Players of fighting games want the lever and buttons of an arcade cabinet at home. They play for hours, hit hard, and get annoyed when the controller slides or tips. We need a wired arcade fight stick: a ball-topped lever for eight directions under the left hand, eight large buttons under the right, a start button that isn't pressed by accident, and four small function keys.

It is played on the lap, on a desk, or fixed to a table's edge. Fixing it must need no tools, and the case must lift off while the fixing stays on the table. The cable is stowed inside. The top should be glossy black with no screws in sight. Use is indoors and dry, with dust and crumbs.

Players swap parts. Buttons must therefore be the standard snap-in kind for 30 mm holes (24 mm for start) in a 3.7 mm panel, and ball tops have an M6 thread.

| Target | Value |
|---|---|
| Yearly volume | 30,000 |
| Factory cost | 22 euros at most |
| Case on its feet, without lever, buttons and table fixing | at most 360 wide, 240 deep, 70 mm high |
| Mass, complete | at most 1.5 kg |
| Table tops | 15 to 40 mm thick, underside free for 55 mm from the edge |
| Hand leaning on any button, case fixed to a table | 100 N |
| Hardest sideways push on the ball | 100 N |
| Side force at the ball that registers a direction | at most 4 N |
| Ball travel to its stop, straight ways | at most 8 mm |
| Thumb force to free the case | at most 10 N |
| Supply | USB type A port, 5 V, 500 mA |
| Cable | at least 1.8 m |

**Design reasoning**

Positions are in mm: x forward from the case's rear edge, y to the right from its middle, z up from its underside.

**Keeping a light case still**

1. *Weight alone can't hold it.* At the limits, 1.5 kg on a 240 mm deep case with the ball 110 mm up tips at 15 N × 120 / 110 = 16 N. The brief asks for 100 N. Suction cups need a smooth, clean table. I choose two screw clamps on the table's edge, at y = ±96, near the lever on one side and the outer buttons on the other.

2. *The clamps come off.* Built-in clamps would press into the lap. Each frame is a C with an arm that runs under the case to x = 110, almost as far forward as the foremost button at x = 112. The case rests on the arm instead of hanging from its rear wall. A hook at the arm's end holds the front down, a peg at x = 26 takes the pull, and a spring latch enters the rear wall. Case and clamp part at the latch, so the clamp can stay on the table.

3. *The clamp's load.* The worst button is at x = 98.5, y = 95.5, over one clamp. The table's edge bears 23.5 mm in front of the screw. The screw then sees (100 N × 116.5 mm + 600 N mm for half the case's weight) / 23.5 mm = 520 N. I size the clamp round 500 N, which is too little here and far too little for a lean on a front corner. Before release, frame, screw and thread must be sized for that lean, with the margin usual for glass-filled nylon, and tested.

4. *Opening and thread.* The throat is 46 mm high. The thread is M20 × 2.5, cut in the plastic frame itself. Its lead angle is atan(2.5 / (π × 18.1)) = 2.5 degrees, so it stays set. A steel screw with a nut would be thinner, but adds metal pieces; the cost aim decides for plastic. Frame and screw are glass-filled nylon (PA6-GF30).

**A stiff panel with 21 openings**

5. *Plastic, not sheet steel.* Panel and floor in 1 mm steel at 360 × 240 weigh 1.36 kg, nearly the whole allowance. Two ABS shells with 2.5 mm walls make a case 321 wide, 209.5 deep and 62 high on its feet.

6. *A separate glossy cover.* A moulded gloss face would show a weld line at each opening. A 2.5 mm acrylic sheet, laser cut, has none. Cut acrylic cracks under lasting stress, so its screws don't clamp it: their shoulders leave it 0.1 mm of play, and stickers hide their heads.

7. *Grip for standard buttons.* Cover and deck together are 5 mm thick. The deck is rebated to 1.2 mm round each button, which gives the 3.7 mm that the buttons grip. The buttons stand 34 to 37 mm apart, so little deck is left between them. Three ribs, 1.5 wide and 12 deep, run below the webs between the columns.

**A lever that snaps back to centre**

8. *Pivot and spring.* An acetal pivot of 7 mm radius sits in a greased 90 degree cone. One coil spring, about 8 N as fitted, presses a flanged seat flat against the lever body. Tilting rocks the seat on its 8 mm rim: 8 N × 8 mm / 50.5 mm = 1.3 N at the ball, before friction and the switch. Four separate springs would do the same with more pieces. The seat's bore is 12 mm long with 0.05 mm of play, which lets the ball rock by 0.2 mm; the pivot's looser bore can add another 0.2.

9. *Square gate.* It stops the lever at 8 degrees, so the ball moves 50.5 × sin 8° = 7.0 mm. On a diagonal, a round gate would push the two switch pins only about 1.4 mm; the square one gives nearly 2.

10. *Hard pushes.* 100 N on the ball bends the 5.95 mm shaft at the pivot with 5,050 N mm, or 5,050 / 20.7 mm³ = 244 MPa, which cold-drawn free-cutting steel bears as a single push. For hours of hard hits, the sharp step to 8 mm just above the pivot needs a radius and a fatigue sum before release. The polycarbonate gate takes 5,050 / 25.4 = 200 N.

**Buttons, start and cable**

11. *Own buttons, bought switches.* With 240,000 main buttons a year the tools are soon spread. A polycarbonate housing snaps into the panel, an ABS plunger slides 2.5 mm in it, and the spring in the bought switch returns it. The start button is the 24 mm size, sunk in a dish so that its cap stands only 0.5 mm above the panel; the main caps stand 7 mm above it. The dish's floor is 30 mm across. Our own rim of 26 mm would need only 26.6 mm, but that would shut out the usual 24 mm buttons, whose rims are about 28 mm.

12. *Cable bay.* The cable, planned at 2 m, lies in a bay in the left side, behind a hinged door with a spring catch and two notches for the cable.

13. *Circuit.* Seventeen switches each pull an input of a USB microcontroller to ground. The board sits directly under the function keys.

**Making 30,000 a year**

- Shells, door, keys, jaw covers, sleeve, dust washer: moulded ABS, with even walls, draft and thin ribs. The upper shell needs one slide for the latch slots.
- Clamp frame: moulded with two slides, hollow and ribbed, then tapped.
- Clamp screw: moulded between two slides that form the thread, hollow on a long core.
- Lever body (PA6-GF30), gate and light pipe (polycarbonate), pivot, seat, actuator and latch (acetal): moulded. The seat's bore is reamed.
- Button housings and plungers: moulded in polished tools; bore and skirt taper the same way.
- Ball: phenolic, pressed round a brass M6 insert.
- Shaft: turned, slotted, nickel plated.
- Cover: laser cut, its screw seats drilled from the underside as datum. Stickers: die cut.
- Springs: coiled. Board: two layers, parts soldered.
- Bought: switches, screws, nuts, E-clip, ball insert, feet, wire harness, cable with plug and strain relief.

**Order of assembly**

1. Put greased pivot and shaft into the lever body; add seat, spring, actuator and E-clip; then the four microswitches and the gate.
2. Press the nuts into the upper shell, drop in the light pipe, screw on the cover and add the stickers.
3. Snap in housings, then switches and plungers.
4. Put the keys on the board; screw in board and lever; plug in the harness and cable.
5. Add dust washer and sleeve. Screw on the ball while a driver holds the shaft's slot.
6. Lay strain relief and door in the lower shell, stick on the feet, and join the shells with six screws from below.
7. Fit latch, spring, jaw cover and screw to each clamp, and hook the clamps on.

**Check against the brief**

The changes called for here are not yet in the model; it still has the clamps sized round 500 N (point 3).

| Target | Verdict |
|---|---|
| 30,000 a year | met: moulded, cut, turned and bought pieces suit it |
| Cost | not costed, so 22 euros isn't shown until every piece is priced; served by the plastic clamp thread, own buttons with bought switches, and few slides |
| Case size | met: 321 × 209.5 × 62 mm, within 360 × 240 × 70 |
| Mass | estimated at 1.23 kg, to which the stronger clamps (point 3) will add; to be weighed |
| Table tops | met: throat 46 mm, the screw closes almost fully, the knob, turned by hand, reaches 47 of the free 55 mm behind the edge |
| 100 N on a button | missed by the sum: 520 N at one screw against 500 N; to be tested with the stronger clamp (point 3); the panel may sink about 2 mm, and the stress in the cover's 2.9 mm webs has to be worked out |
| 100 N on the ball | shaft 244 MPa without its notch (point 10); the rest of the load path to be tested |
| Force for a direction | estimated at 3 to 3.6 N, depending on friction; to be tested |
| Ball travel | met: 7.0 mm, or 7.4 with the play in point 8, against 8 |
| Thumb force | 6.4 N from the spring at full draw; friction to be tested |
| Supply | met by the design budget: 0.5 W / 5 V = 100 mA |
| Standard buttons, M6 ball tops | met: M6 on the shaft, 3.7 mm panel at every button, and the start button's dish takes rims of up to 30 mm |
| Cable | not shown: the model's hank is about 1.2 m long; at least 1.8 m must be drawn in the bay |

**Trade-offs**

- Without clamps the case tips at roughly 7 N on the ball. Hard play needs the clamps. On lap and desk this stays open: even 1.5 kg gives only 16 N (point 1), so the buyer must be asked whether hard play there can be given up.
- A 100 N lean on a front corner, 54 mm outside a clamp, puts 100 × 246 / 192 = 128 N on that clamp and would ask (128 N × 205 mm + 600 N mm) / 23.5 mm = 1,140 N of its screw. This one I can't leave so: a broken clamp would drop the case on the player's legs, hence the new sizing in point 3.
- With the clamps left on, the case leans forward by 6 degrees on a desk.
- At the gate a microswitch pin has used 2.2 of its 2.4 mm, which leaves little for scatter. The tolerances must be added up, and the 0.6 mm gap before the pin widened if they pass 0.2 mm.
- The slot that holds the shaft is inside, so a tight ball may mean opening the case. The floor needs a driver hole below the slot.
- The dust washer has about 3 mm of play round the sleeve, so it keeps out only large crumbs, and nothing seals against a spilt drink. Its 14.1 mm hole must shrink to about 12 mm, so that it slides with the sleeve, and be tried with dust.
- The USB lines have no surge diodes; the board must get them before release.

design.py (build123d, millimetres) builds the pieces and their assembly, and ends with product, the parts list, where each made piece names the folder of its shop programs. Its other words: bodies: what moves as one, the first standing still; joins: how the copies of a body hold; joints: a tree, each at 0 in the pose drawn; stops: copies that meet at the end of a range; followers: pushed along until they touch; springs: their two ends; cables: drawn only; order: each copy with the way it comes from, and how far; show: about six seconds of the product at work; limbs: a latch, tab or flap that bends as part of its piece; carries: the load of its use; yearly: how many are made in a year; spec: the ratings, loads, sizes and flows of such a product. Part 1 of 2:

FILE: design.py
"""Arcade fight stick with two table clamps.

Case, door, board and clamp pieces are drawn in the case's frame: x from the rear edge toward the player,
y across, z up from the underside. Lever pieces are drawn about the pivot, buttons about their seat.
"""
from functools import cache
from math import atan, copysign, cos, degrees, radians, sin, tan

from build123d import *


ADD, CUT, COMMON = Mode.ADD, Mode.SUBTRACT, Mode.INTERSECT
DRAFT, FINE_DRAFT, FAR = 1, 0.6, 250
PLAY, STACK_PLAY = 0.2, 0.3  # between two mouldings; where three pieces, or a laser-cut one, add up

# Case
HEIGHT, SPLIT, BAND, WALL, EDGE, CORNER = 60, 27, 18.5, 2.5, 1.8, 0.6
REAR, HALF, NOSE_X, NOSE_Z, TOE_X = -1, 160.5, 208.5, 34, 181.5
SIDE = [(REAR, SPLIT), (0, HEIGHT), (187, HEIGHT), (207, 49.5), (NOSE_X, NOSE_Z), (199.5, BAND), (TOE_X, 0), (8, 0), (0.5, BAND)]
END = [(142, 0), (156, BAND), (HALF, SPLIT), (159.5, HEIGHT)]
SEAM = [(-FAR, SPLIT), (200.3, SPLIT), (204.8, NOSE_Z), (FAR, NOSE_Z)]
LIP_IN, LIP_H, LIP_END = 1.4, 2, 197
COVER_T, COVER_X, COVER_Y, COVER_R = 2.5, (1.3, 184.5), 156.4, 1
COVER_HOLE, RECESS_D, RECESS_FLOOR = 4.2, 6.2, 1.4  # the cover lies unclamped under the heads of shoulder screws
SHOULDER_D, SHOULDER_L, NUT_FLATS = 3.5, 4, 5  # M2.5; the nut is tightened on the shoulder
DECK_TOP = HEIGHT - COVER_T
DECK = DECK_TOP - WALL
PANEL = 3.7  # cover and rebated deck at the buttons: what standard snap-in buttons grip
COVER_SCREWS = [(48.5, -143.5), (13.5, 0), (9.5, 143.5), (175.5, -143.5), (171.5, 0), (175.5, 143.5)]
STICKER_D, STICKER_T = 7.5, 0.1
CASE_SCREWS, PILLAR_TOP = [(50, -112), (30, 0), (30, 114), (160, -112), (160, 0), (160, 114)], 42
FOOT_X, SOLE_R, FOOT_H = (17, 173), 6.7, 2
FEET = [(x, y) for x in FOOT_X for y in (-131, 131)]
RIB, RIB_H, RIB_X, KEEL_H, KEEL_Y = 1.5, 6, (26, 92, 140), 12, (32, 83, 109)

# Cable bay and door
DOOR_X, DOOR_HALF, DOOR_TOP, DOOR_FOOT, DOOR_T, DOOR_GAP, SILL = 106, 64.5, 49.3, 4.7, 2.2, 0.3, 3.3
NOTCH_Z, NOTCH_W, NOTCH_L = 14.5, 4.5, 6.5
GRIP_W, GRIP_Y, GRIP_Z = 18, 157.3, (45.2, 55.4)
CATCH_Y, CATCH_ROOT, CATCH_H, CATCH_LEG, CATCH_TIP, CATCH_BEND = 152, 137, 1.3, 1.9, 1.3, 5.2
HINGE_Y, HINGE_Z, HINGE_D, LUG_W, TAIL_L, DOOR_STOPS = -144.2, 8, 3, 18, 15, 100
BAY_Y, BAY_HALF, BEARING_Y, BEARING_TOP = -122, DOOR_HALF + 1.4, HINGE_Y + 5, HINGE_Z + HINGE_D / 2 + PLAY
RELIEF_X, NECK, NECK_L = 80, 6, 1.8  # the square neck of the strain relief

# Buttons: standard snap-in sizes for 30 and 24 mm holes
BUTTON_D, START_D, TRAVEL = 30, 24, 2.5
ROW = [(75.5, -1), (62, 31.5), (62, 67), (62, 102.5)]
BUTTONS = ROW + [(x + 36.5, y - 7) for x, y in ROW]
WEB_RIB_H, WEB_RIB_BEND = 12, 5  # a deep rib runs under each web between the columns of buttons
WEB_RIBS = [[(30, 10), (56, 10), (78.6, 19.3), (95.4, 4.2), (138, 22)], [(30, 55.4), (160, 30.5)], [(30, 90.9), (160, 66)]]
START, START_SEAT, DISH_D = (24, -136), 53.5, 34
CAP_TOP, CAP_UNDER, RIM_LAND = 6.5, 5, 0.7
CUP_FLOOR, CUP_END, HOOK_Z, SKIRT_Z, TAB_W, LEG_W, BARB, CAP_PLAY = -16.5, -18, -11.5, 0, 6, 4.6, 0.7, 0.25
SKIRT_END = CUP_FLOOR + TRAVEL
STEM_D, SWITCH_TOP, SWITCH_NECK, BLADE_Y, BLADE_END = 4, -4, 9, 2.5, -28

# Function keys and board
KEY_X, KEY_SIZE, KEY_HOLE, KEY_TOP, KEY_TRAVEL = 13, (6, 10), (6.5, 10.5, 1.5), 60.8, 0.3
KEYS = [(KEY_X, -113 + 15.5 * k) for k in range(4)]
KEY_WINDOW = (KEY_HOLE[0] + 2 * PLAY, KEY_HOLE[1] + 2 * PLAY, KEY_HOLE[2] + PLAY)
KEY_FLANGE = (DECK - 1.7, DECK - 0.5)  # clear of the deck, so that a tall switch isn't held pressed
LAMP, LAMP_D = (KEY_X, -22), 2.5
PIPE_FLANGE, PIPE_SEAT, PIPE_END = 5, DECK_TOP - 1.2, 48.6  # the light pipe ends just over the LED
BOARD_X, BOARD_Y, BOARD_TOP, BOARD_T, TACT_H, TACT_STEM = (5, 44), (-119.5, -14), 47, 1.6, 12, 3.5
BOARD_SCREWS = [(24, -107), (24, -76), (10, -34), (39, -19)]
HEADER_X, HEADER_PITCH = 40, 2  # PH wire-to-board headers
HEADERS = {"usb": (-73, 4), "lever": (-94, 5), "buttons": (-56, 10)}  # y of pin 1, and pins

# Lever, heights from the pivot's centre
LEVER, TILT = (86.5, -65, 51.5), 8
BALL_D, BALL_Z, BALL_SEAT, SLEEVE_D, WASHER_D, WASHER_T = 35, 50.5, 34, 11.2, 35, 1.5
INSERT_D, INSERT_L, THREAD_D, THREAD_L = 9, 20, 6, 11  # M6
SHAFT_D, FOOT_D, FOOT_END, CLIP_D, CLIP_T, SLOT_W, SLOT_H = 8, 5.95, -34, 5, 0.7, 1, 1.5  # groove for DIN 6799 size 5
PIVOT_R, PIVOT_FLAT, PIVOT_TOP, SOCKET_TOP, SOCKET_FOOT, LEVER_HOLE = 7, 6.5, 3, 2, -5.4, 20
PLATE_TOP, PLATE_UNDER, PLATE_W, PLATE_PITCH = -4.5, -7, 78, 66
SEAT_R, SEAT_BORE, SEAT_END, SPRING_TOP, SPRING_FOOT, GUIDE_D = 8, 6, -19, -8.5, -21, 9
ACTUATOR_R, ACTUATOR_TOP, STUB_R, STUB_TOP, STUB_END = 7.5, -15, 5, -22.5, -29.5
MICRO, MICRO_Z, MICRO_FACE, MICRO_GAP, MICRO_TRAVEL = (15.9, 27.8, 10.3), -19, 10.9, 0.6, 2.4  # V-type microswitch
MICRO_HOLES, MICRO_COMMON, MICRO_OPEN = [(24, -2), (13.7, 20.2)], (35, 12), (21, 31)
GATE_TOP, GATE_T, GATE_D = MICRO_Z - MICRO[2] / 2, 2.5, 76  # its rim lies over two diameters from each screw
GATE_POSTS = [(31, -6), (0, 31), (-31, 0), (0, -31)]  # one stands off its axis, so that the gate fits one way only
QUARTERS = (0, 90, 180, 270)
LEVER_SPRING = {"wire": 0.8, "outer": 11, "active_coils": 4, "free_length": 20.5, "fitted_length": SPRING_TOP - SPRING_FOOT}

# Clamps
CLAMP_Y, CLAMP_HALF, HEEL = (-96, 96), 21, (10, -20)
JAW_TOP, JAW_UNDER, JAW_BEND, ANVIL, THROAT_X, ARM_END = 59.3, 44, -41.3, -2, -14.5, 110
THROAT = [(-59, -2.7), (THROAT_X, ANVIL), (THROAT_X - 1, JAW_UNDER), (-54.3, 45.3)]
FRAME_SIDE = THROAT + [(-53.7, 54), (JAW_BEND, JAW_TOP), (-3.5, JAW_TOP), (-1.5, SPLIT), (0, BAND), (7.5, 0),
                       (ARM_END, 0), (ARM_END, -5.5), HEEL, (THROAT_X, HEEL[1]), (-58.5, -7.5)]
FRAME_END = [(20.7, HEEL[1]), (CLAMP_HALF, ANVIL), (20, JAW_TOP)]
THROAT_R, JAW_R = (1, 2.5), 0.8  # the root of the upper jaw is rounded more fully, for the clamping force
CHANNELS, SPINE_X, SPINE_Z = [(-17.2, -12.4), (-9.6, -1.4), (1.4, 9.6), (12.4, 17.2)], -11, (10, JAW_UNDER)
PEG_X, PEG_D, PEG_H, PEG_DRAFT, LEAD_IN = 26, 10, 9, 5, 2.5
LEDGE, TOE_HALF, TOE_T, TOE_L, POCKET_X, POCKET_H = 4, 11.5, 3, 5.5, (93, ARM_END + 0.5), 10  # the hook at the arm's end and its pocket
SWING, SNUG = 20, 0.1  # the clamp is hooked in at this angle; play at hook and bolt
SCREW_X, SCREW_D, PITCH, CREST_D, ROOT_D, SCREW_TIP = -41.5, 20, 2.5, 19.8, 16.8, 44.5  # M20 x 2.5, moulded 18.1 across the flanks
KNOB_Z, LOBES, LOBE_R, LOBE_AT, KNOB_TURN = (-22.8, -16), 6, 4.5, 15.2, 10
NUT_Z, NUT_D, NUT_END = -9.25, 26, -15.5  # the threaded boss under the lower jaw
JAW_SCREWS = [(x, y) for x in (-42.5, -12.5) for y in (-13.5, 13.5)]
JAW_IN_X, JAW_IN_Y, JAW_FLOOR, JAW_BOSS, LID_T = (-51.5, -6.3), 17.7, 48, 56.3, 2
THUMB_X, THUMB, LATCH_TRAVEL = -14, (11.7, 8.6), 7
BOLT_X, BOLT_HALF, BOLT_TOP, SPRING_WALL, SPRING_Z = (-22, 4), 9.4, 51.6, -38, 50.8
TANG_END, TANG_UNDER = BOLT_X[0] - 4, BOLT_TOP - 2  # the tang that carries the spring
LATCH_SPRING = {"wire": 0.5, "outer": 5.5, "active_coils": 10, "free_length": 22, "fitted_length": BOLT_X[0] - SPRING_WALL}

LEAN = atan((-FOOT_H - HEEL[1]) / (FOOT_X[1] + SOLE_R - HEEL[0]))
POSE = Pos(0, 0, HEEL[0] * sin(LEAN) - HEEL[1] * cos(LEAN)) * Rot(0, degrees(LEAN), 0)


# Features
def both_sides(points):
    return points + [(-u, v) for u, v in reversed(points)]


def run_on(a, b):
    """The line from a to b, carried on as far again."""
    return 2 * b[0] - a[0], 2 * b[1] - a[1]


def turned_by(point, angle):
    return tuple(Vector(point).rotate(Axis.Z, angle))[:2]


def prism(plane, points, half, mode=ADD, inset=0):
    """An outline on a plane, extruded to both sides."""
    with BuildSketch(plane) as outline:
        Polygon(*points, align=None)
        if inset:
            offset(amount=-inset, kind=Kind.INTERSECTION)
    extrude(outline.sketch, half, both=True, mode=mode)


def block(u, v, w, draft=DRAFT, mode=ADD, corner=0, plane=Plane.XY):
    """A rectangle u by v at the level w[0], which narrows by its draft toward w[1]."""
    with BuildPart() as b:
        with BuildSketch(plane.offset(w[0])) as outline, Locations((sum(u) / 2, sum(v) / 2)):
            Rectangle(abs(u[1] - u[0]), abs(v[1] - v[0]))
        face = outline.sketch.face()
        extrude(face if w[1] > w[0] else -face, abs(w[1] - w[0]), taper=draft)
        if corner:
            fillet([e for e in b.edges() if abs((e % 0).dot(plane.z_dir)) > 0.5], corner)
    add(b.part, mode=mode)


def pins(places, d, z, draft=DRAFT, mode=ADD):
    """Round bosses or holes, d across at z[0], which narrow by their draft toward z[1]."""
    h, foot = abs(z[1] - z[0]), (Align.CENTER, Align.CENTER, Align.MIN)
    with Locations(*[Pos(x, y, z[0]) * Rot(180 * (z[1] < z[0]), 0, 0) for x, y in places]):
        if draft:
            Cone(d / 2, d / 2 - h * tan(radians(draft)), h, align=foot, mode=mode)
        else:
            Cylinder(d / 2, h, align=foot, mode=mode)


def spun(points, mode=ADD, at=(0, 0)):
    """An outline of (radius, z), revolved about an upright axis."""
    with BuildSketch(Plane.XZ.shift_origin((at[0], 0, 0)).offset(-at[1])) as outline:
        Polygon(*points, align=None)
    revolve(outline.sketch, Axis((*at, 0), (0, 0, 1)), mode=mode)


def around(middle, size):
    return middle - size / 2, middle + size / 2


O = [(0, 0)]


# Case
@cache
def hull(inset=0):
    """The faceted body of the case, or what lies a wall further in."""
    with BuildPart() as p:
        prism(Plane.XZ, SIDE, FAR, inset=inset)
        prism(Plane.YZ, both_sides(END), FAR, COMMON, inset)
        if not inset:
            chamfer([e for e in p.edges() if abs(e.center().Y) > COVER_Y and e.center().Z > DOOR_TOP], EDGE)
            chamfer([e for e in p.edges() if abs(e.center().Y) > COVER_Y and SPLIT + 5 < e.center().Z < DOOR_TOP - 1], CORNER)
    return p.part


def lip(inset, z, end, mode):
    """The locating lip on the seam, or its rebate, from inset to the inside of the wall."""
    inner = WALL + (1 if mode == CUT else 0)
    with BuildPart() as ring:
        block((REAR + inset, end), (inset - HALF, HALF - inset), z, 0)
        block((REAR + inner, FAR), (inner - HALF, HALF - inner), z, 0, CUT)
    add(ring.part, mode=mode)


def doorway(grow, foot, mode):
    """The door's outline, pushed through the left wall."""
    wide, narrow, top = DOOR_HALF + grow, DOOR_HALF + grow - 0.3, DOOR_TOP + grow
    with BuildSketch(Plane.XZ.offset(-BAY_Y + 5)) as outline:
        with Locations((DOOR_X, 0)):
            Polygon(*both_sides([(narrow, foot), (wide, SPLIT), (narrow, top)]), align=None)
        fillet(outline.vertices().group_by(Axis.Y)[-1], 2.5 + grow)
    extrude(outline.sketch, FAR, mode=mode)


def finger_recess(mode):
    with BuildSketch(Plane.XZ.offset(GRIP_Y)) as outline:
        with Locations((DOOR_X, 0)):
            Polygon(*both_sides([(GRIP_W / 2 + 0.2, GRIP_Z[0]), (GRIP_W / 2, GRIP_Z[1])]), align=None)
        fillet(outline.vertices().group_by(Axis.Y)[-1], 4.5)
    extrude(outline.sketch, FAR, mode=mode)


def bay_walls(z, thick):
    block(around(DOOR_X, 2 * BAY_HALF + thick), around(BAY_Y, thick), z, FINE_DRAFT)
    for side in (-1, 1):
        block(around(DOOR_X + side * BAY_HALF, thick), (-FAR, BAY_Y + thick / 2), z, FINE_DRAFT)


def latch_slots(mode, reach=WALL + 1):
    for y in CLAMP_Y:
        block(around(y, 2 * BOLT_HALF + 1), (JAW_FLOOR - SNUG, BOLT_TOP + 0.5), (-FAR, reach), 0, mode, plane=Plane.YZ)


def panel_holes(z, button_d, screw_d, key_hole):
    """The openings in cover and deck. Those of the deck locate buttons and keys; those of the cover clear them."""
    pins(BUTTONS, button_d, z, 0, CUT)
    pins([LEVER[:2]], LEVER_HOLE, z, 0, CUT)
    pins([LAMP], LAMP_D, z, 0, CUT)
    pins(COVER_SCREWS, screw_d, z, 0, CUT)
    for x, y in KEYS:
        block(around(x, key_hole[0]), around(y, key_hole[1]), z, 0, CUT, key_hole[2])


LEVER_SCREWS = [(LEVER[0] + i * PLATE_PITCH / 2, LEVER[1] + j * PLATE_PITCH / 2) for i in (-1, 1) for j in (-1, 1)]
DISH = [(0, HEIGHT), (DISH_D / 2 - 0.8, HEIGHT), (START_D / 2 + 3, START_SEAT), (0, START_SEAT)]


def make_upper_shell():
    with BuildPart() as room:
        prism(Plane.XZ, [run_on(SIDE[1], SIDE[0]), *SIDE[1:4], run_on(SIDE[3], SIDE[4])], FAR, inset=WALL)
        prism(Plane.YZ, both_sides([run_on(END[3], END[2]), END[3]]), FAR, COMMON, WALL)
        prism(Plane.XZ, [(-FAR, DECK), (186.5, DECK), (187, HEIGHT), (-FAR, HEIGHT)], FAR, CUT)
    with BuildPart() as reach:  # what ribs may fill: into the wall above the seam, clear of the lower shell below it
        add(hull(1.5))
        split(bisect_by=Plane.XY.offset(SPLIT + LIP_H + PLAY))
        add(hull(WALL + 0.4))
    with BuildPart() as inside:  # ribs and bay walls
        bay_walls((DECK, BEARING_TOP), 2.4)
        block((-FAR, FAR), (BEARING_Y - 0.8, FAR), (0, SPLIT), mode=CUT)  # they end at the seam, but for the caps of the door's bearings
        ribs = (DECK + 1, DECK - RIB_H)
        for x, y in ((30, 0), (138, BAY_Y), (160, BAY_Y)):
            block(around(x, RIB), (y, FAR), ribs)
        for x, y in ((-5, 0), (-5, 57), (-5, 114)):
            block((x, 30), around(y + 6 * (y == 0), RIB), ribs)
        for y in (-112, -56, 56, 114):
            block((138, FAR), around(y, RIB), (DECK + 3, DECK - RIB_H))
        block((-5, FAR), around(128, RIB), (DECK + 3, DECK - RIB_H))
        for path in WEB_RIBS:
            with BuildSketch(Plane.XY.offset(DECK)):
                with BuildLine():
                    FilletPolyline(*path, radius=WEB_RIB_BEND) if len(path) > 2 else Line(*path)
                trace(line_width=RIB)
            extrude(amount=WEB_RIB_H, dir=(0, 0, -1), taper=FINE_DRAFT)
        for y in ((-FAR, -GRIP_Y + 1.6), (-CATCH_Y - 2, -CATCH_Y - STACK_PLAY)):  # the back of the finger recess, and the rib that the door's barb catches
            block(around(DOOR_X, GRIP_W + 5), y, (DECK + 1, DOOR_TOP + DOOR_GAP))
        tail_face = HINGE_Y - HINGE_D / 2 + (DECK + 1 - HINGE_Z) * tan(radians(FINE_DRAFT))
        for x in around(DOOR_X, DOOR_STOPS):  # the door shuts against the front of these, and its tails meet their backs when it is open
            block(around(x, 2), (-GRIP_Y - 0.4, tail_face), (DECK + 1, HINGE_Z + TAIL_L - 4), FINE_DRAFT)
        add(reach.part, mode=COMMON)
    with BuildPart() as p:
        add(hull())
        prism(Plane.XZ, SEAM + [(FAR, -FAR), (-FAR, -FAR)], FAR, CUT)
        add(room.part, mode=CUT)
        lip(LIP_IN - PLAY, (SPLIT, SPLIT + LIP_H + PLAY), LIP_END + PLAY, CUT)
        doorway(DOOR_GAP, SILL, CUT)
        add(inside.part)
        finger_recess(CUT)
        block((COVER_X[0] - STACK_PLAY, COVER_X[1] + STACK_PLAY), around(0, 2 * (COVER_Y + STACK_PLAY)), (DECK_TOP, HEIGHT), 0, CUT, COVER_R)
        # the dish in which the start button is sunk, with room for the wider rims of other 24 mm buttons
        spun([(0, HEIGHT), (DISH_D / 2, HEIGHT), (DISH_D / 2, DECK), (DISH_D / 2 - 0.2, START_SEAT - 2), (START_D / 2 + 2.2, START_SEAT - 2),
              (START_D / 2 + 2, START_SEAT - PANEL), (0, START_SEAT - PANEL)], at=START)
        spun(DISH, CUT, START)
        pins([START], START_D + 0.1, (START_SEAT, START_SEAT - PANEL), FINE_DRAFT, CUT)
        # screw bosses, and pockets into which the nuts are pressed
        for places, d, pilot, end in ((CASE_SCREWS, 7.8, 2.85, PILLAR_TOP), (LEVER_SCREWS, 6.4, 2.35, LEVER[2] + PLATE_TOP), (BOARD_SCREWS, 6.4, 2.35, BOARD_TOP)):
            pins(places, d, (DECK, end))
            pins(places, pilot, (end, DECK + 1.3), FINE_DRAFT, CUT)
        with BuildSketch(Plane.XY.offset(DECK)), Locations(*COVER_SCREWS):
            RegularPolygon(3.8, 6, major_radius=False, rotation=30)
        extrude(amount=-2)
        with BuildSketch(Plane.XY.offset(DECK)), Locations(*COVER_SCREWS):
            RegularPolygon(NUT_FLATS / 2 - 0.04, 6, major_radius=False, rotation=30)
        extrude(amount=-2, mode=CUT)
        panel_holes((DECK, HEIGHT), BUTTON_D, SHOULDER_D + PLAY, KEY_HOLE)
        pins(BUTTONS, BUTTON_D + 2.6, (DECK, HEIGHT - PANEL), mode=CUT)
        pins([LAMP], PIPE_FLANGE + STACK_PLAY, (DECK_TOP, PIPE_SEAT), mode=CUT)
        latch_slots(CUT)
    return p.part


SOCKETS = [(PEG_X, y) for y in CLAMP_Y]


def toe_pockets(mode):
    for y in CLAMP_Y:
        block(POCKET_X, around(y, 2 * (TOE_HALF + PLAY)), (0, POCKET_H), mode=mode)

def make_lower_shell():
    with BuildPart() as inside:  # ribs and the lower half of the bay walls
        bay_walls((1, SPLIT), 2.2)
        block((-FAR, FAR), (-FAR, BEARING_Y), (SPLIT, BEARING_TOP), mode=CUT)
        block(around(RELIEF_X, NECK + PLAY), around(BAY_Y, 6), (SPLIT, SPLIT - NECK), mode=CUT)
        for y in KEEL_Y:  # two deep ribs stand over the arm of each clamp
            for side in (-1, 1):
                block((-5, FAR), around(side * y, RIB + 0.1), (1, WALL + KEEL_H))
        for x in RIB_X:
            block(around(x, RIB), (BAY_Y, FAR), (1, WALL + RIB_H))
        add(hull(1.5), mode=COMMON)
    with BuildPart() as p:
        add(hull())
        prism(Plane.XZ, SEAM + [(FAR, FAR), (-FAR, FAR)], FAR, CUT)
        add(hull(WALL), mode=CUT)
        lip(LIP_IN, (SPLIT, SPLIT + LIP_H), LIP_END, ADD)
        doorway(DOOR_GAP, SILL, CUT)
        block(around(DOOR_X, 2 * BAY_HALF + 4), (-FAR, BAY_Y), (SPLIT, HEIGHT), 0, CUT)
        add(inside.part)
        # screw pillars
        pins(CASE_SCREWS, 13, (1, PILLAR_TOP))
        pins(CASE_SCREWS, 9.2, (0, PILLAR_TOP - WALL), mode=CUT)
        pins(CASE_SCREWS, 3.9, (PILLAR_TOP - WALL, PILLAR_TOP), 0, CUT)
        # for each clamp, a socket with a flared mouth for its peg, and a hooded pocket with a ledge for its hook
        pins(SOCKETS, PEG_D + 4.6, (1, PEG_H + WALL), PEG_DRAFT)
        pins(SOCKETS, PEG_D + 2 * LEAD_IN + 2.6, (WALL, 2 * WALL), 45)
        pins(SOCKETS, PEG_D + PLAY, (0, PEG_H + 0.5), PEG_DRAFT, CUT)
        pins(SOCKETS, PEG_D + 2 * LEAD_IN, (0, 2 * LEAD_IN), 45, CUT)
        for y in CLAMP_Y:
            between_keels = around(y, KEEL_Y[2] - KEEL_Y[1])
            block((RIB_X[1], ARM_END - 1), between_keels, (1, POCKET_H + 2))
            block((ARM_END - 2, ARM_END + 3.5), between_keels, (1, LEDGE))
        toe_pockets(CUT)
        # open bearings for the door's pivots, which the upper shell's bay walls close
        for side in (-1, 1):
            with BuildSketch(Plane.YZ.offset(DOOR_X + side * BAY_HALF)), Locations((HINGE_Y, HINGE_Z + 2)):
                SlotCenterToCenter(4, HINGE_D + 0.3, rotation=90)
            extrude(amount=2, both=True, mode=CUT)
    return p.part

def make_top_cover():
    with BuildPart() as p:
        block(COVER_X, (-COVER_Y, COVER_Y), (DECK_TOP, HEIGHT), 0, corner=COVER_R)
        panel_holes((DECK_TOP, HEIGHT), BUTTON_D + 2 * BARB, COVER_HOLE, KEY_WINDOW)
        pins([START], DISH_D + 2 * STACK_PLAY, (DECK_TOP, HEIGHT), 0, CUT)
        pins(COVER_SCREWS, RECESS_D, (DECK_TOP + RECESS_FLOOR, HEIGHT), 0, CUT)
    return p.part


def make_light_pipe():
    """Its flange is shut in between deck and cover; its frosted tip lies flush with the cover."""
    flange = (PIPE_SEAT, DECK_TOP - SNUG)
    with BuildPart() as p:
        pins(O, PIPE_FLANGE, flange, 0)
        pins(O, LAMP_D - PLAY, (flange[1], HEIGHT), 0)
        pins(O, LAMP_D - PLAY, (PIPE_SEAT, PIPE_END), FINE_DRAFT)
    return p.part


def make_sticker():
    with BuildPart() as p:
        pins(O, STICKER_D, (0, STICKER_T), 0)
    return p.part


CATCH_SLOT = [(-HALF, GRIP_Z[0]), (-CATCH_ROOT, GRIP_Z[0] + 0.3), (-CATCH_ROOT, DOOR_TOP - CATCH_LEG - 0.2), (-HALF, DOOR_TOP - CATCH_TIP + 0.1)]


def make_cable_door():
    with BuildPart() as lugs:  # each with its pivot, and a tail that stops the open door
        for side in (-1, 1):
            x = around(DOOR_X + side * (DOOR_HALF - 0.3 - LUG_W / 2), LUG_W)
            for reach, draft in ((-8, 0), (TAIL_L, FINE_DRAFT)):
                block(around(HINGE_Z, HINGE_D), x, (HINGE_Y, HINGE_Y + reach), draft, plane=Plane.ZX)
            with Locations((DOOR_X + side * (DOOR_HALF + 1.1), HINGE_Y, HINGE_Z)):
                Cylinder(HINGE_D / 2, 2.8, rotation=(0, 90, 0))
        add(hull(1), mode=COMMON)
    with BuildPart() as p:
        add(hull())
        add(hull(DOOR_T), mode=CUT)
        doorway(0, DOOR_FOOT, COMMON)
        add(lugs.part)
        with BuildSketch(Plane.XZ.offset(-BAY_Y)):
            with Locations(*[(DOOR_X + side * DOOR_HALF, NOTCH_Z) for side in (-1, 1)]):
                SlotOverall(2 * NOTCH_L, NOTCH_W)
            with Locations((DOOR_X, GRIP_Z[0] + 5)):
                RectangleRounded(GRIP_W, 10, 1)
        extrude(amount=FAR, mode=CUT)
        # the finger tab
        with BuildPart() as catch:
            back, tip, under = -CATCH_ROOT + CATCH_LEG + 0.2, -GRIP_Y - 0.4, GRIP_Z[0] - CATCH_LEG
            prism(Plane.YZ.offset(DOOR_X), [(tip - 0.5, under - 0.2), (back, under + 0.3), (back, DOOR_TOP - 0.2), (-CATCH_Y + 4.5, DOOR_TOP),
                                           (-CATCH_Y + 1.5, DOOR_TOP + CATCH_H), (-CATCH_Y, DOOR_TOP + CATCH_H), (-CATCH_Y, DOOR_TOP),
                                           (tip, DOOR_TOP), (tip, GRIP_Z[0]), (tip - 0.5, GRIP_Z[0])], GRIP_W / 2 - 0.5)
            block(around(DOOR_X, 5.6), (tip - 2, tip + 1), (DOOR_TOP - CATCH_TIP, DOOR_TOP), 0, corner=0.8)
            prism(Plane.YZ.offset(DOOR_X), CATCH_SLOT, GRIP_W, CUT)
            prism(Plane.XY, [(DOOR_X + u, v) for u, v in both_sides([(GRIP_W / 2 - 0.55, -HALF), (GRIP_W / 2 - 0.8, back + 1)])], FAR, COMMON)
    return p.part


# Buttons
def cup_bore(d, mode):
    with Locations(Rot(0, 0, 45)):
        pins(O, d - 5, (CUP_FLOOR, CAP_TOP), -FINE_DRAFT, mode)


def housing(d, rim, rim_h):
    """Its two tabs are drawn relaxed. Their ramps pull it tight on a panel 0.3 thinner or thicker, and the ledges below them lock it."""
    r, root, ramp = d / 2, CUP_FLOOR + 0.5, (0.6 - PANEL, -0.3 - PANEL)
    with BuildPart() as tabs:
        spun([(r - 3.2, root), (r - 1, root), (r - 1, ramp[1] - 5), (r + BARB, ramp[1] - 0.5), (r + BARB, ramp[1]),
              (r + BARB / 2, ramp[1]), (r - BARB / 4, ramp[0]), (r - 3.2, ramp[0])])
        block((-d, d), around(0, TAB_W), (root, 0), 0, COMMON)
    with BuildPart() as p:
        with BuildSketch(Plane.XZ):
            with BuildLine():
                Polyline((rim, RIM_LAND), (rim, 0), (0, 0), (0, rim_h), (r - 1.6, rim_h))
                RadiusArc((r - 1.6, rim_h), (rim, RIM_LAND), 4)
            make_face()
        revolve()
        pins(O, d - 0.1, (0, CUP_END), FINE_DRAFT)
        for side in (-1, 1):  # windows for the tabs, and for the plunger's hooks and the gate mark under one of them
            block((side * (r - 4), side * (r + 1)), around(0, TAB_W + 2.4), (root, ramp[0] + 1.2), 0, CUT)
            block(around(0, LEG_W + 1), (side * (r - 4.5), side * (r + 1)), (CUP_END, HOOK_Z), mode=CUT)
        add(tabs.part)
        cup_bore(d, CUT)
        block(around(0, SWITCH_NECK + PLAY), around(0, SWITCH_NECK + PLAY), (CUP_END, CUP_FLOOR), 0, CUT)
    return p.part


def plunger_radius(d, z):
    """The skirt tapers as the housing's bore does; above it the cap narrows again."""
    return (d - 5 - CAP_PLAY) / 2 + (SKIRT_Z - CUP_FLOOR - abs(z - SKIRT_Z)) * tan(radians(FINE_DRAFT))


def plunger(d):
    end = SKIRT_END
    foot, r, top = (plunger_radius(d, z) for z in (end, SKIRT_Z, CAP_TOP))
    with BuildPart() as hooks:
        spun([(foot - 0.5, end), (foot - 0.3, end), (foot + 0.8, HOOK_Z - 0.5), (foot + 0.8, HOOK_Z), (foot - 0.5, HOOK_Z)])
        block(around(0, LEG_W), (-d, d), (end, 0), 0, COMMON)
    with BuildPart() as p:
        with BuildSketch(Plane.XZ) as half:
            with BuildLine():
                Polyline((0, CAP_TOP + 0.5), (0, CAP_UNDER), (foot - 1.3, CAP_UNDER), (foot - 1.1, end), (foot - 0.3, end), (foot, end + 0.6), (r, SKIRT_Z), (top, CAP_TOP))
                TangentArc((0, CAP_TOP + 0.5), (top, CAP_TOP), tangent=(1, 0))
            make_face()
            fillet(half.vertices().sort_by_distance((top, CAP_TOP))[0], 0.8)
        revolve()
        for side in (-1, 1):  # slits free the two hooked legs, and notches clear the housing's tabs
            block((side * (LEG_W / 2 + 0.05), side * (LEG_W / 2 + 1.65)), (-d, d), (end, SKIRT_Z), FINE_DRAFT, CUT)
        block((-d, d), around(0, TAB_W + 1), (end, SKIRT_Z), FINE_DRAFT, CUT)
        add(hooks.part)
        pins(O, STEM_D + 2.6, (CAP_UNDER, SWITCH_TOP + TRAVEL + 0.3))
        pins(O, STEM_D + STACK_PLAY, (CAP_UNDER, SWITCH_TOP), -FINE_DRAFT, CUT)  # loose on the stem, so that the housing takes side loads
    return p.part


def make_button_housing():
    return housing(BUTTON_D, 16.5, 3.3)


def make_start_housing():
    return housing(START_D, 13, 1.6)


def make_button_plunger():
    return plunger(BUTTON_D)


def make_start_plunger():
    return plunger(START_D)


def make_button_switch():
    """Snap-in, with two blades for 2.8 mm push-on terminals."""
    neck = SWITCH_NECK / 2
    with BuildPart() as p:
        block(around(0, 11), around(0, 11), (CUP_FLOOR, SWITCH_TOP), 0)
        block((-neck, neck), (-neck, neck), (CUP_END - 3, CUP_FLOOR), 0)
        prism(Plane.XZ, both_sides([(neck, CUP_END - 2.5), (neck + 0.5, CUP_END)]), 2)
        for side in (-1, 1):
            block(around(0, 2.8), around(side * BLADE_Y, 0.5), (BLADE_END, CUP_END), 0)
        pins(O, STEM_D + 0.1, (SWITCH_TOP - 2 - TRAVEL, SWITCH_TOP), 0, CUT)
    return p.part


def make_switch_stem():
    with BuildPart() as p:
        pins(O, STEM_D, (SWITCH_TOP - 2, CAP_UNDER), 0)
    return p.part


def make_function_key():
    with BuildPart() as p:
        block(around(0, KEY_SIZE[0] + 0.1), around(0, KEY_SIZE[1] + 0.1), (KEY_FLANGE[1], KEY_TOP), FINE_DRAFT, corner=1.3)
        fillet(p.edges().group_by(Axis.Z)[-1], 0.4)
        block(around(0, KEY_SIZE[0] + 2), around(0, KEY_SIZE[1] + 2), KEY_FLANGE, 0, corner=2)
        pins(O, TACT_STEM + 0.1, (KEY_FLANGE[0], BOARD_TOP + TACT_H), 0, CUT)
        pins(O, 1.4, (KEY_TOP, KEY_TOP - 0.4), 30, CUT)
    return p.part


def make_tact_switch():
    with BuildPart() as p:
        block(around(0, 6), around(0, 6), (0, 3.5), 0)
        for y in (-2.25, 2.25):
            block(around(0, 9), around(y, 0.7), (0, 0.3), 0)
        pins(O, TACT_STEM + 0.1, (2 - KEY_TRAVEL, 3.5), 0, CUT)
    return p.part


def make_tact_stem():
    with BuildPart() as p:
        pins(O, TACT_STEM, (2, TACT_H), 0)
    return p.part


def make_board():
    with BuildPart() as p:
        block(BOARD_X, BOARD_Y, (0, BOARD_T), 0)
        pins(BOARD_SCREWS, 3.2, (0, BOARD_T), 0, CUT)
    return p.part


# Lever
BORE = FOOT_D / 2 + 0.1
MICRO_PEGS = [turned_by(h, a) for h in MICRO_HOLES for a in QUARTERS]


def make_ball():
    with BuildPart() as p:
        with Locations((0, 0, BALL_Z)):
            Sphere(BALL_D / 2)
        split(bisect_by=Plane.XY.offset(BALL_SEAT))
        pins(O, INSERT_D, (BALL_SEAT, BALL_SEAT + INSERT_L), 0, CUT)
    return p.part


def make_ball_insert():
    with BuildPart() as p:
        pins(O, INSERT_D, (BALL_SEAT, BALL_SEAT + INSERT_L), 0)
        pins(O, THREAD_D, (BALL_SEAT, BALL_SEAT + THREAD_L + 3), 0, CUT)
    return p.part


GROOVE = (STUB_END - CLIP_T, STUB_END + 0.05)
RELIEF_D, RELIEF_W, CHAMFER = 4.6, 2, 0.7


def make_shaft():
    foot, male, top = FOOT_D / 2, THREAD_D / 2, BALL_SEAT + THREAD_L
    with BuildPart() as p:
        spun([(0, FOOT_END), (foot - CHAMFER, FOOT_END), (foot, FOOT_END + CHAMFER), (foot, PIVOT_TOP), (SHAFT_D / 2, PIVOT_TOP),
              (SHAFT_D / 2, BALL_SEAT), (male, BALL_SEAT), (male, top - CHAMFER), (male - CHAMFER, top), (0, top)])
        for d, z in ((CLIP_D, GROOVE), (RELIEF_D, (BALL_SEAT, BALL_SEAT + RELIEF_W))):
            spun([(d / 2, z[0]), (SHAFT_D, z[0]), (SHAFT_D, z[1]), (d / 2, z[1])], CUT)
        block(around(0, SHAFT_D), around(0, SLOT_W), (FOOT_END, FOOT_END + SLOT_H), 0, CUT)
    return p.part


def make_shaft_sleeve():
    with BuildPart() as p:
        pins(O, SLEEVE_D, (PIVOT_TOP, BALL_SEAT - PLAY), FINE_DRAFT)
        pins(O, SHAFT_D + 0.85, (PIVOT_TOP, BALL_SEAT - PLAY), FINE_DRAFT, CUT)
    return p.part


def make_dust_washer():
    with BuildPart() as p:
        pins(O, WASHER_D, (0, WASHER_T), 0)
        fillet(p.edges().group_by(Axis.Z)[-1], 0.6)
        pins(O, SLEEVE_D + 2.9, (0, WASHER_T), 0, CUT)
    return p.part


def make_pivot():
    with BuildPart() as p:
        Sphere(PIVOT_R)
        pins(O, 3 * PIVOT_R, (-6, PIVOT_TOP), 0, COMMON)
        split(bisect_by=Plane.YZ.offset(PIVOT_FLAT), keep=Keep.BOTTOM)  # a flat keeps the gate mark off the socket's wall
        for end in (-PIVOT_R, PIVOT_R):
            pins(O, 2 * BORE, (0, end), -FINE_DRAFT, CUT)
    return p.part


def make_lever_body():
    pad, wall, apex = MICRO_Z + MICRO[2] / 2, PIVOT_R + PLAY, PIVOT_R / cos(radians(45))
    with BuildPart() as p:
        block(around(0, PLATE_W), around(0, PLATE_W), (PLATE_UNDER, PLATE_TOP), 0, corner=5)
        pins(O, 2 * PIVOT_R + 4, (PLATE_TOP, SOCKET_TOP))
        with BuildSketch(Plane.XY.offset(PLATE_TOP)), PolarLocations(24, 4, 45):
            Rectangle(33, 1.8)
        extrude(amount=SOCKET_TOP - PLATE_TOP, taper=DRAFT)
        # the greased pivot lies in a 90 degree cone, whatever its size; the wall stands above its equator, so that a hard push can't lift it out
        spun([(0, SOCKET_TOP), (wall + 0.1, SOCKET_TOP), (wall, wall - apex), (apex + SOCKET_FOOT, SOCKET_FOOT), (5, PLATE_UNDER), (0, PLATE_UNDER)], CUT)
        pins(MICRO_PEGS, 5.5, (PLATE_UNDER, pad))
        pins(MICRO_PEGS, 2.95, (pad, pad - 6), FINE_DRAFT)
        pins(MICRO_PEGS, 2.5, (PLATE_TOP, pad + 2), mode=CUT)
        pins(GATE_POSTS, 6.6, (PLATE_UNDER, GATE_TOP))
        pins(GATE_POSTS, 3.2, (PLATE_TOP, GATE_TOP + 10), mode=CUT)
        pins(GATE_POSTS, 2.4, (GATE_TOP, GATE_TOP + 8), 0, CUT)
        pins([(x - LEVER[0], y - LEVER[1]) for x, y in LEVER_SCREWS], 3.2, (PLATE_UNDER, PLATE_TOP), 0, CUT)
    return p.part


def make_spring_seat(bore=SEAT_BORE, draft=0):
    """It centres the lever, so its greased bore is long and reamed."""
    with BuildPart() as p:
        pins(O, 2 * SEAT_R, (PLATE_UNDER, SPRING_TOP), 0)
        pins(O, GUIDE_D, (SPRING_TOP, SEAT_END), FINE_DRAFT)
        pins(O, bore, (PLATE_UNDER, SEAT_END), draft, CUT)
    return p.part


def make_actuator():
    with BuildPart() as p:
        pins(O, 2 * ACTUATOR_R + 0.1, (ACTUATOR_TOP, STUB_TOP), FINE_DRAFT)
        pins(O, 2 * STUB_R + 0.08, (STUB_TOP, STUB_END), FINE_DRAFT)
        pins(O, LEVER_SPRING["outer"] + 0.7, (ACTUATOR_TOP, SPRING_FOOT), mode=CUT)
        pins(O, 2 * BORE - 0.05, (STUB_END, ACTUATOR_TOP), -FINE_DRAFT, CUT)
    return p.part


def make_gate():
    under = GATE_TOP - GATE_T
    square = 2 * (STUB_R / cos(radians(TILT)) - under * tan(radians(TILT)))
    with BuildPart() as p:
        pins(O, GATE_D, (under, GATE_TOP), 0)
        block(around(0, square), around(0, square), (under, GATE_TOP), TILT, CUT, STUB_R + 1)
        pins(GATE_POSTS, 3.2, (under, GATE_TOP), 0, CUT)
    return p.part


PIN_TIP = ACTUATOR_R + MICRO_GAP


def make_microswitch():
    tabs = around(MICRO_Z, 4.8)
    with BuildPart() as p:
        block((MICRO_FACE, MICRO_FACE + MICRO[0]), (-4.8, MICRO[1] - 4.8), around(MICRO_Z, MICRO[2]), 0, corner=2)
        block((MICRO_FACE + 5, MICRO_COMMON[0]), around(MICRO_COMMON[1], 0.5), tabs, 0)
        block(around(MICRO_OPEN[0], 0.5), (10, MICRO_OPEN[1]), tabs, 0)
        pins(MICRO_HOLES, 3.1, around(MICRO_Z, MICRO[2]), 0, CUT)
        block((MICRO_FACE, PIN_TIP + 5 + MICRO_TRAVEL), around(0, 4.1), around(MICRO_Z, 2.9), 0, CUT)
    return p.part


def make_microswitch_pin():
    with BuildPart() as p:
        block((PIN_TIP, PIN_TIP + 5), around(0, 4), around(MICRO_Z, 2.8), 0)
        fillet(p.edges().group_by(Axis.X)[0].filter_by(Axis.Y), 1)
    return p.part


def coil(spring):
    with BuildPart() as p:
        pins(O, spring["outer"], (0, spring["fitted_length"]), 0)
        pins(O, spring["outer"] - 2 * spring["wire"], (0, spring["fitted_length"]), 0, CUT)
    return p.part


def make_lever_spring():
    return coil(LEVER_SPRING)


def make_latch_spring():
    return coil(LATCH_SPRING)


# Clamps
def spine_pockets(mode):
    for y in CHANNELS:
        block(y, SPINE_Z, (8, SPINE_X), FINE_DRAFT, mode, plane=Plane.YZ)


TOE_UNDER = [(ARM_END, 0), (ARM_END + 0.1, LEDGE + SNUG), (ARM_END + TOE_L - 2, LEDGE + SNUG), (ARM_END + TOE_L, LEDGE + SNUG + 1)]

def make_clamp_frame(bore=SCREW_D, draft=0):
    low, top, tip = HEEL[1] - 1, LEDGE + SNUG + TOE_T, ARM_END + TOE_L
    with BuildPart() as pockets:  # the ribbed underside
        for y in CHANNELS:
            for x in ((SPINE_X, 57), (59.5, ARM_END - 3)):
                block(x, y, (low, SPINE_Z[0]), FINE_DRAFT)
        prism(Plane.XZ, [(-FAR, low), (FAR, low), (FAR, -3), (5.5, -3), (1.5, SPINE_Z[0] - 3), (-FAR, SPINE_Z[0] - 3)], FAR, COMMON)
        for y in CHANNELS:
            block((SCREW_X + RIB, THROAT_X), y, (low, ANVIL - 3.5), FINE_DRAFT)
        block((-56, SCREW_X - RIB), (CHANNELS[0][0], CHANNELS[-1][1]), (low, ANVIL - 3.5), FINE_DRAFT)
    with BuildPart() as toe:  # hooks over a ledge in the case's floor and holds the front down
        prism(Plane.XZ, [(ARM_END - 3.5, 0), *TOE_UNDER, (tip - 0.1, top - 1), (tip - 2, top), (ARM_END - 1.5, top), (ARM_END - 3.3, top - 2)], FAR)
        with BuildSketch(Rot(0, 0, -90)):
            Polygon(*both_sides([(TOE_HALF, PEG_X), (TOE_HALF, ARM_END), (TOE_HALF - LEAD_IN, tip + 0.5)]), align=None)
        extrude(amount=POCKET_H, taper=DRAFT, mode=COMMON)
    with BuildPart() as p:
        with BuildSketch(Plane.XZ) as outline:
            Polygon(*FRAME_SIDE, align=None)
            for corner, radius in zip(THROAT[1:], THROAT_R):
                fillet(outline.vertices().sort_by_distance(corner)[0], radius)
        extrude(amount=FAR, both=True)
        prism(Plane.YZ, both_sides(FRAME_END), FAR, COMMON)
        fillet([e for e in p.edges() if abs(e.center().Y) > JAW_IN_Y and e.center().Z > JAW_FLOOR], JAW_R)
        add(pockets.part, mode=CUT)
        spine_pockets(CUT)
        pins([(SCREW_X, 0)], 2 * (LOBE_AT + LOBE_R) + 2, (low, NUT_END), mode=CUT)
        pins([(SCREW_X, 0)], NUT_D, (ANVIL - 3, NUT_END))
        pins([(SCREW_X, 0)], bore, (NUT_END, ANVIL), draft, CUT)
        add(toe.part)
        # the pointed peg
        pins([(PEG_X, 0)], PEG_D, (0, PEG_H - LEAD_IN), PEG_DRAFT)
        pins([(PEG_X, 0)], PEG_D - 2 * (PEG_H - LEAD_IN) * tan(radians(PEG_DRAFT)), (PEG_H - LEAD_IN, PEG_H), 45)
        pins([(PEG_X, 0)], 3, (PEG_H, 0), mode=CUT)
        # the latch's room in the upper jaw: spring nest, bosses, and guides that carry on the spine's ribs
        block(JAW_IN_X, around(0, 2 * JAW_IN_Y), (HEIGHT, JAW_FLOOR), mode=CUT)
        block((SPINE_X, 5), around(0, 2 * BOLT_HALF + 0.8), (HEIGHT, JAW_FLOOR), mode=CUT)
        ribs = (JAW_FLOOR, BOLT_TOP + 1.5)
        block((SPRING_WALL - 2, SPRING_WALL), around(0, 2 * BOLT_HALF + 2), ribs)
        for side in (-1, 1):
            guide = (side * (BOLT_HALF + PLAY), side * (BOLT_HALF + 3.4))
            block((JAW_IN_X[0] - 1, JAW_BEND), guide, ribs)
            block((JAW_BEND - 1, JAW_IN_X[1] + 1), guide, (JAW_FLOOR, JAW_BOSS))
            block((SPRING_WALL - 1, SPRING_WALL + 7), (side * 3, side * 4.6), ribs)
        pins(JAW_SCREWS, 5.2, (JAW_FLOOR, JAW_BOSS))
        pins(JAW_SCREWS, 1.8, (JAW_BOSS, JAW_FLOOR - 1), 0, CUT)
    return p.part


LID_TOP = [(JAW_IN_X[0] + 0.3, 55.7), (JAW_BEND, HEIGHT), (-3.5, HEIGHT)]


def make_jaw_cover():
    front, under = JAW_IN_X[1] - 0.3, HEIGHT - LID_T
    with BuildPart() as p:
        prism(Plane.XZ, LID_TOP + [(x, z - LID_T) for x, z in reversed(LID_TOP)], JAW_IN_Y - 0.3)
        for side in (-1, 1):
            block((front, 0), (side * BOLT_HALF, side * CLAMP_HALF), (under, HEIGHT), 0, CUT)
            block((BOLT_X[0] - LATCH_TRAVEL, front + 1), around(side * 7, RIB), (under, BOLT_TOP + PLAY))  # holds the latch down
        block((front, LID_TOP[-1][0]), around(0, 2 * BOLT_HALF), (under, BOLT_TOP + PLAY))
        block((SPRING_WALL + 0.5, BOLT_X[0] - LATCH_TRAVEL), around(0, RIB), (under, SPRING_Z + 3.1))  # over the spring
        pins(JAW_SCREWS, 7, (under, JAW_BOSS), 0)
        pins(JAW_SCREWS, 4.6, (JAW_BOSS + 1.2, HEIGHT), 0, CUT)
        pins(JAW_SCREWS, 2.4, (JAW_BOSS, HEIGHT), 0, CUT)
        with BuildSketch(Plane.XY.offset(under)), Locations((THUMB_X - LATCH_TRAVEL / 2, 0)):
            SlotOverall(THUMB[0] + LATCH_TRAVEL - 0.15, THUMB[1] + PLAY)
        extrude(amount=LID_T, mode=CUT)
    return p.part


BOLT_RAMP = [(BOLT_X[1] - 3, JAW_FLOOR), (BOLT_X[1], JAW_FLOOR + 1)]  # draws the case down


def make_latch():
    with BuildPart() as p:
        prism(Plane.XZ, [(BOLT_X[0], JAW_FLOOR), *BOLT_RAMP, (BOLT_X[1], JAW_FLOOR + 1.8), (1.5, BOLT_TOP), (BOLT_X[0] + 0.04, BOLT_TOP)], FAR)
        block((BOLT_X[0] - 1, BOLT_X[1] + 1), around(0, 2 * BOLT_HALF), (JAW_FLOOR, BOLT_TOP), mode=COMMON)
        block((TANG_END, BOLT_X[0] + 1), around(0, 3), (TANG_UNDER, BOLT_TOP), 0)  # carries the spring
        with BuildSketch(Plane.XY.offset(BOLT_TOP)), Locations((THUMB_X, 0)):
            SlotOverall(*THUMB)
        extrude(amount=HEIGHT - BOLT_TOP, taper=DRAFT)
        with BuildSketch(Plane.XY.offset(JAW_FLOOR)), Locations((THUMB_X, 0)):
            SlotOverall(THUMB[0] - 4, THUMB[1] - 4)
        extrude(amount=HEIGHT - JAW_FLOOR - 2, taper=DRAFT, mode=CUT)
        for step, width in ((-3, 5.5), (0, 7), (3, 5.5)):
            block(around(THUMB_X + step, 1.8), around(0, width), (HEIGHT, HEIGHT + 1), 20)
    return p.part


def cut_thread(first, turns):
    """Cuts the groove of the clamp thread, turn by turn."""
    root, out = ROOT_D / 2, SCREW_D / 2
    flank = 0.25 + (out - root) * tan(radians(30))
    with BuildPart() as groove:
        with BuildLine():
            Helix(PITCH, PITCH, SCREW_D / 2)
        with BuildSketch(Plane.XZ):
            Polygon((root, -0.25), (out, -flank), (out, flank), (root, 0.25), align=None)
        sweep(is_frenet=True)
    with Locations(*[(0, 0, (first + k + 0.5) * PITCH) for k in range(turns)]):
        add(groove.part, mode=CUT)


LOBE_CORES = [turned_by((LOBE_AT, 0), KNOB_TURN + k * 360 / LOBES) for k in range(LOBES)]


def make_clamp_screw():
    """Drawn about the middle of its nut."""
    r, tip, (foot, face) = CREST_D / 2, SCREW_TIP - NUT_Z, (z - NUT_Z for z in KNOB_Z)
    with BuildPart() as knob:
        with BuildSketch(Plane.XY.offset(foot)) as star:
            Circle(LOBE_AT)
            with PolarLocations(LOBE_AT, LOBES, KNOB_TURN):
                Circle(LOBE_R)
            fillet([v for v in star.vertices() if Vector(v.X, v.Y).length < LOBE_AT + 1], 3)
        extrude(amount=face - foot)
        fillet(knob.edges().filter_by(Axis.Z, reverse=True), 2.2)
    with BuildPart() as p:
        spun([(0, face), (r, face), (r, tip - 3.5), (r - 1.6, tip - 1.9), (r - 1.7, tip), (0, tip)])
        cut_thread(-3, 24)
        add(knob.part)
        # cored from the knob
        pins(O, 12, (foot, tip - 3), FINE_DRAFT, CUT)
        pins(O, 24, (foot, face - 3), 10, CUT)
        pins(LOBE_CORES, 3.6, (foot, face - 3), mode=CUT)
    return p.part


# Standard parts
def cross_recess(top, size):
    for u, v in ((size, size / 4), (size / 4, size)):
        block(around(0, u), around(0, v), (top - size / 2, top), 0, CUT)


def make_tapping_screw(d, length):
    head, high = 0.95 * d, 0.83 * d
    with BuildPart() as p:
        spun([(0, -length), (0.1 * d, -length), (d / 2, 0.8 * d - length), (d / 2, 0), (head, 0), (head, 0.57 * high), (0.65 * head, high), (0, high)])
        cross_recess(high, d)
    return p.part


def make_cover_screw():
    with BuildPart() as p:
        pins(O, 5.5, (0, 0.9), 0)
        pins(O, SHOULDER_D, (0, -SHOULDER_L), 0)
        pins(O, 2.5, (-SHOULDER_L, -SHOULDER_L - 4), 0)
        cross_recess(0.9, 2.5)
    return p.part


def make_cover_nut():
    with BuildPart() as p:
        with BuildSketch():
            RegularPolygon(NUT_FLATS / 2, 6, major_radius=False)
        extrude(amount=2)
        pins(O, 4.7, (2, 2.75), 25)
        pins(O, 2.5, (0, 2.75), 0, CUT)
    return p.part


def make_e_clip():
    with BuildPart() as p:
        with BuildSketch():
            Circle(5.5)
            Circle(CLIP_D / 2, mode=CUT)
            Polygon(*[(v, u) for u, v in both_sides([(2.05, 0), (2.05, 2), (3, 6)])], align=None, mode=CUT)
        extrude(amount=CLIP_T)
    return p.part


def make_foot():
    with BuildPart() as p:
        spun([(0, 0), (8, 0), (SOLE_R, -FOOT_H), (0, -FOOT_H)])
    return p.part


def make_strain_relief():
    with BuildPart() as p:
        block(around(0, NECK), around(0, NECK), around(0, NECK_L), 0)
        for side in (-1, 1):
            block(around(0, NECK + 4), (-NECK / 2 - 2, NECK / 2), (side * NECK_L / 2, side * 3), 0)
        pins(O, NECK, (3, 10), 3)
        pins(O, 3.5, (-3, 10), 0, CUT)
    return p.part


def make_usb_plug():
    """USB type A: the shell is 12 x 4.5."""
    with BuildPart() as p:
        block((0, 28), around(0, 15), (0, 8), 0, corner=2)
        block((28, 40), around(0, 12), around(4, 4.5), 0)
        block((31, 40), around(0, 11.4), (3.9, 5.95), 0, CUT)
    return p.part


PLUG, RELIEF_Z = (104, -132, WALL), SPLIT - NECK / 2
UPSIDE_DOWN = Rot(180, 0, 0)
AT_LEVER = POSE * Pos(*LEVER)
AT_BUTTONS = [POSE * Pos(x, y, HEIGHT) for x, y in BUTTONS]
AT_START = POSE * Pos(*START, START_SEAT)
AT_CLAMPS = [POSE * Pos(0, y, 0) for y in CLAMP_Y]
AT_NUTS = [c * Pos(SCREW_X, 0, NUT_Z) for c in AT_CLAMPS]

if __name__ == "__main__":
    button_housing, button_plunger, button_switch, switch_stem = make_button_housing(), make_button_plunger(), make_button_switch(), make_switch_stem()
    function_key, tact_switch, tact_stem = make_function_key(), make_tact_switch(), make_tact_stem()
    microswitch, microswitch_pin = make_microswitch(), make_microswitch_pin()
    clamp_frame, jaw_cover, latch, latch_spring = make_clamp_frame(), make_jaw_cover(), make_latch(), make_latch_spring()
    clamp_screw = make_clamp_screw()
    case_screw, inner_screw, jaw_screw = make_tapping_screw(3.5, 13), make_tapping_screw(2.9, 9.5), make_tapping_screw(2.2, 6.5)
    cover_screw, cover_nut, sticker, foot = make_cover_screw(), make_cover_nut(), make_sticker(), make_foot()
    inner_screws = [(x, y, LEVER[2] + PLATE_UNDER) for x, y in LEVER_SCREWS] + [(x, y, BOARD_TOP - BOARD_T) for x, y in BOARD_SCREWS]
    assembly = Compound(children=[
        POSE * make_upper_shell(),  # Upper shell-1
        POSE * make_lower_shell(),  # Lower shell-1
        POSE * make_top_cover(),  # Top cover-1
        POSE * make_cable_door(),  # Cable door-1
        POSE * Pos(*LAMP) * make_light_pipe(),  # Light pipe-1
        *[POSE * Pos(x, y, DECK + SHOULDER_L) * cover_screw for x, y in COVER_SCREWS],  # Cover screw
        *[POSE * Pos(x, y, DECK) * UPSIDE_DOWN * Rot(0, 0, 30) * cover_nut for x, y in COVER_SCREWS],  # Cover nut
        *[POSE * Pos(x, y, HEIGHT) * sticker for x, y in COVER_SCREWS],  # Sticker
        *[POSE * Pos(x, y, PILLAR_TOP - WALL) * UPSIDE_DOWN * case_screw for x, y in CASE_SCREWS],  # Case screw
        *[POSE * Pos(x, y, 0) * foot for x, y in FEET],  # Foot
        *[at * button_housing for at in AT_BUTTONS],  # Button housing
        *[at * button_plunger for at in AT_BUTTONS],  # Button plunger
        AT_START * make_start_housing(),  # Start housing-1
        AT_START * make_start_plunger(),  # Start plunger-1
        *[at * button_switch for at in AT_BUTTONS + [AT_START]],  # Button switch
        *[at * switch_stem for at in AT_BUTTONS + [AT_START]],  # Switch stem
        POSE * Pos(0, 0, BOARD_TOP - BOARD_T) * make_board(),  # Board-1
        *[POSE * Pos(x, y, BOARD_TOP) * tact_switch for x, y in KEYS],  # Tact switch
        *[POSE * Pos(x, y, BOARD_TOP) * tact_stem for x, y in KEYS],  # Tact stem
        *[POSE * Pos(x, y, 0) * function_key for x, y in KEYS],  # Function key
        *[POSE * Pos(*at) * UPSIDE_DOWN * inner_screw for at in inner_screws],  # Inner screw
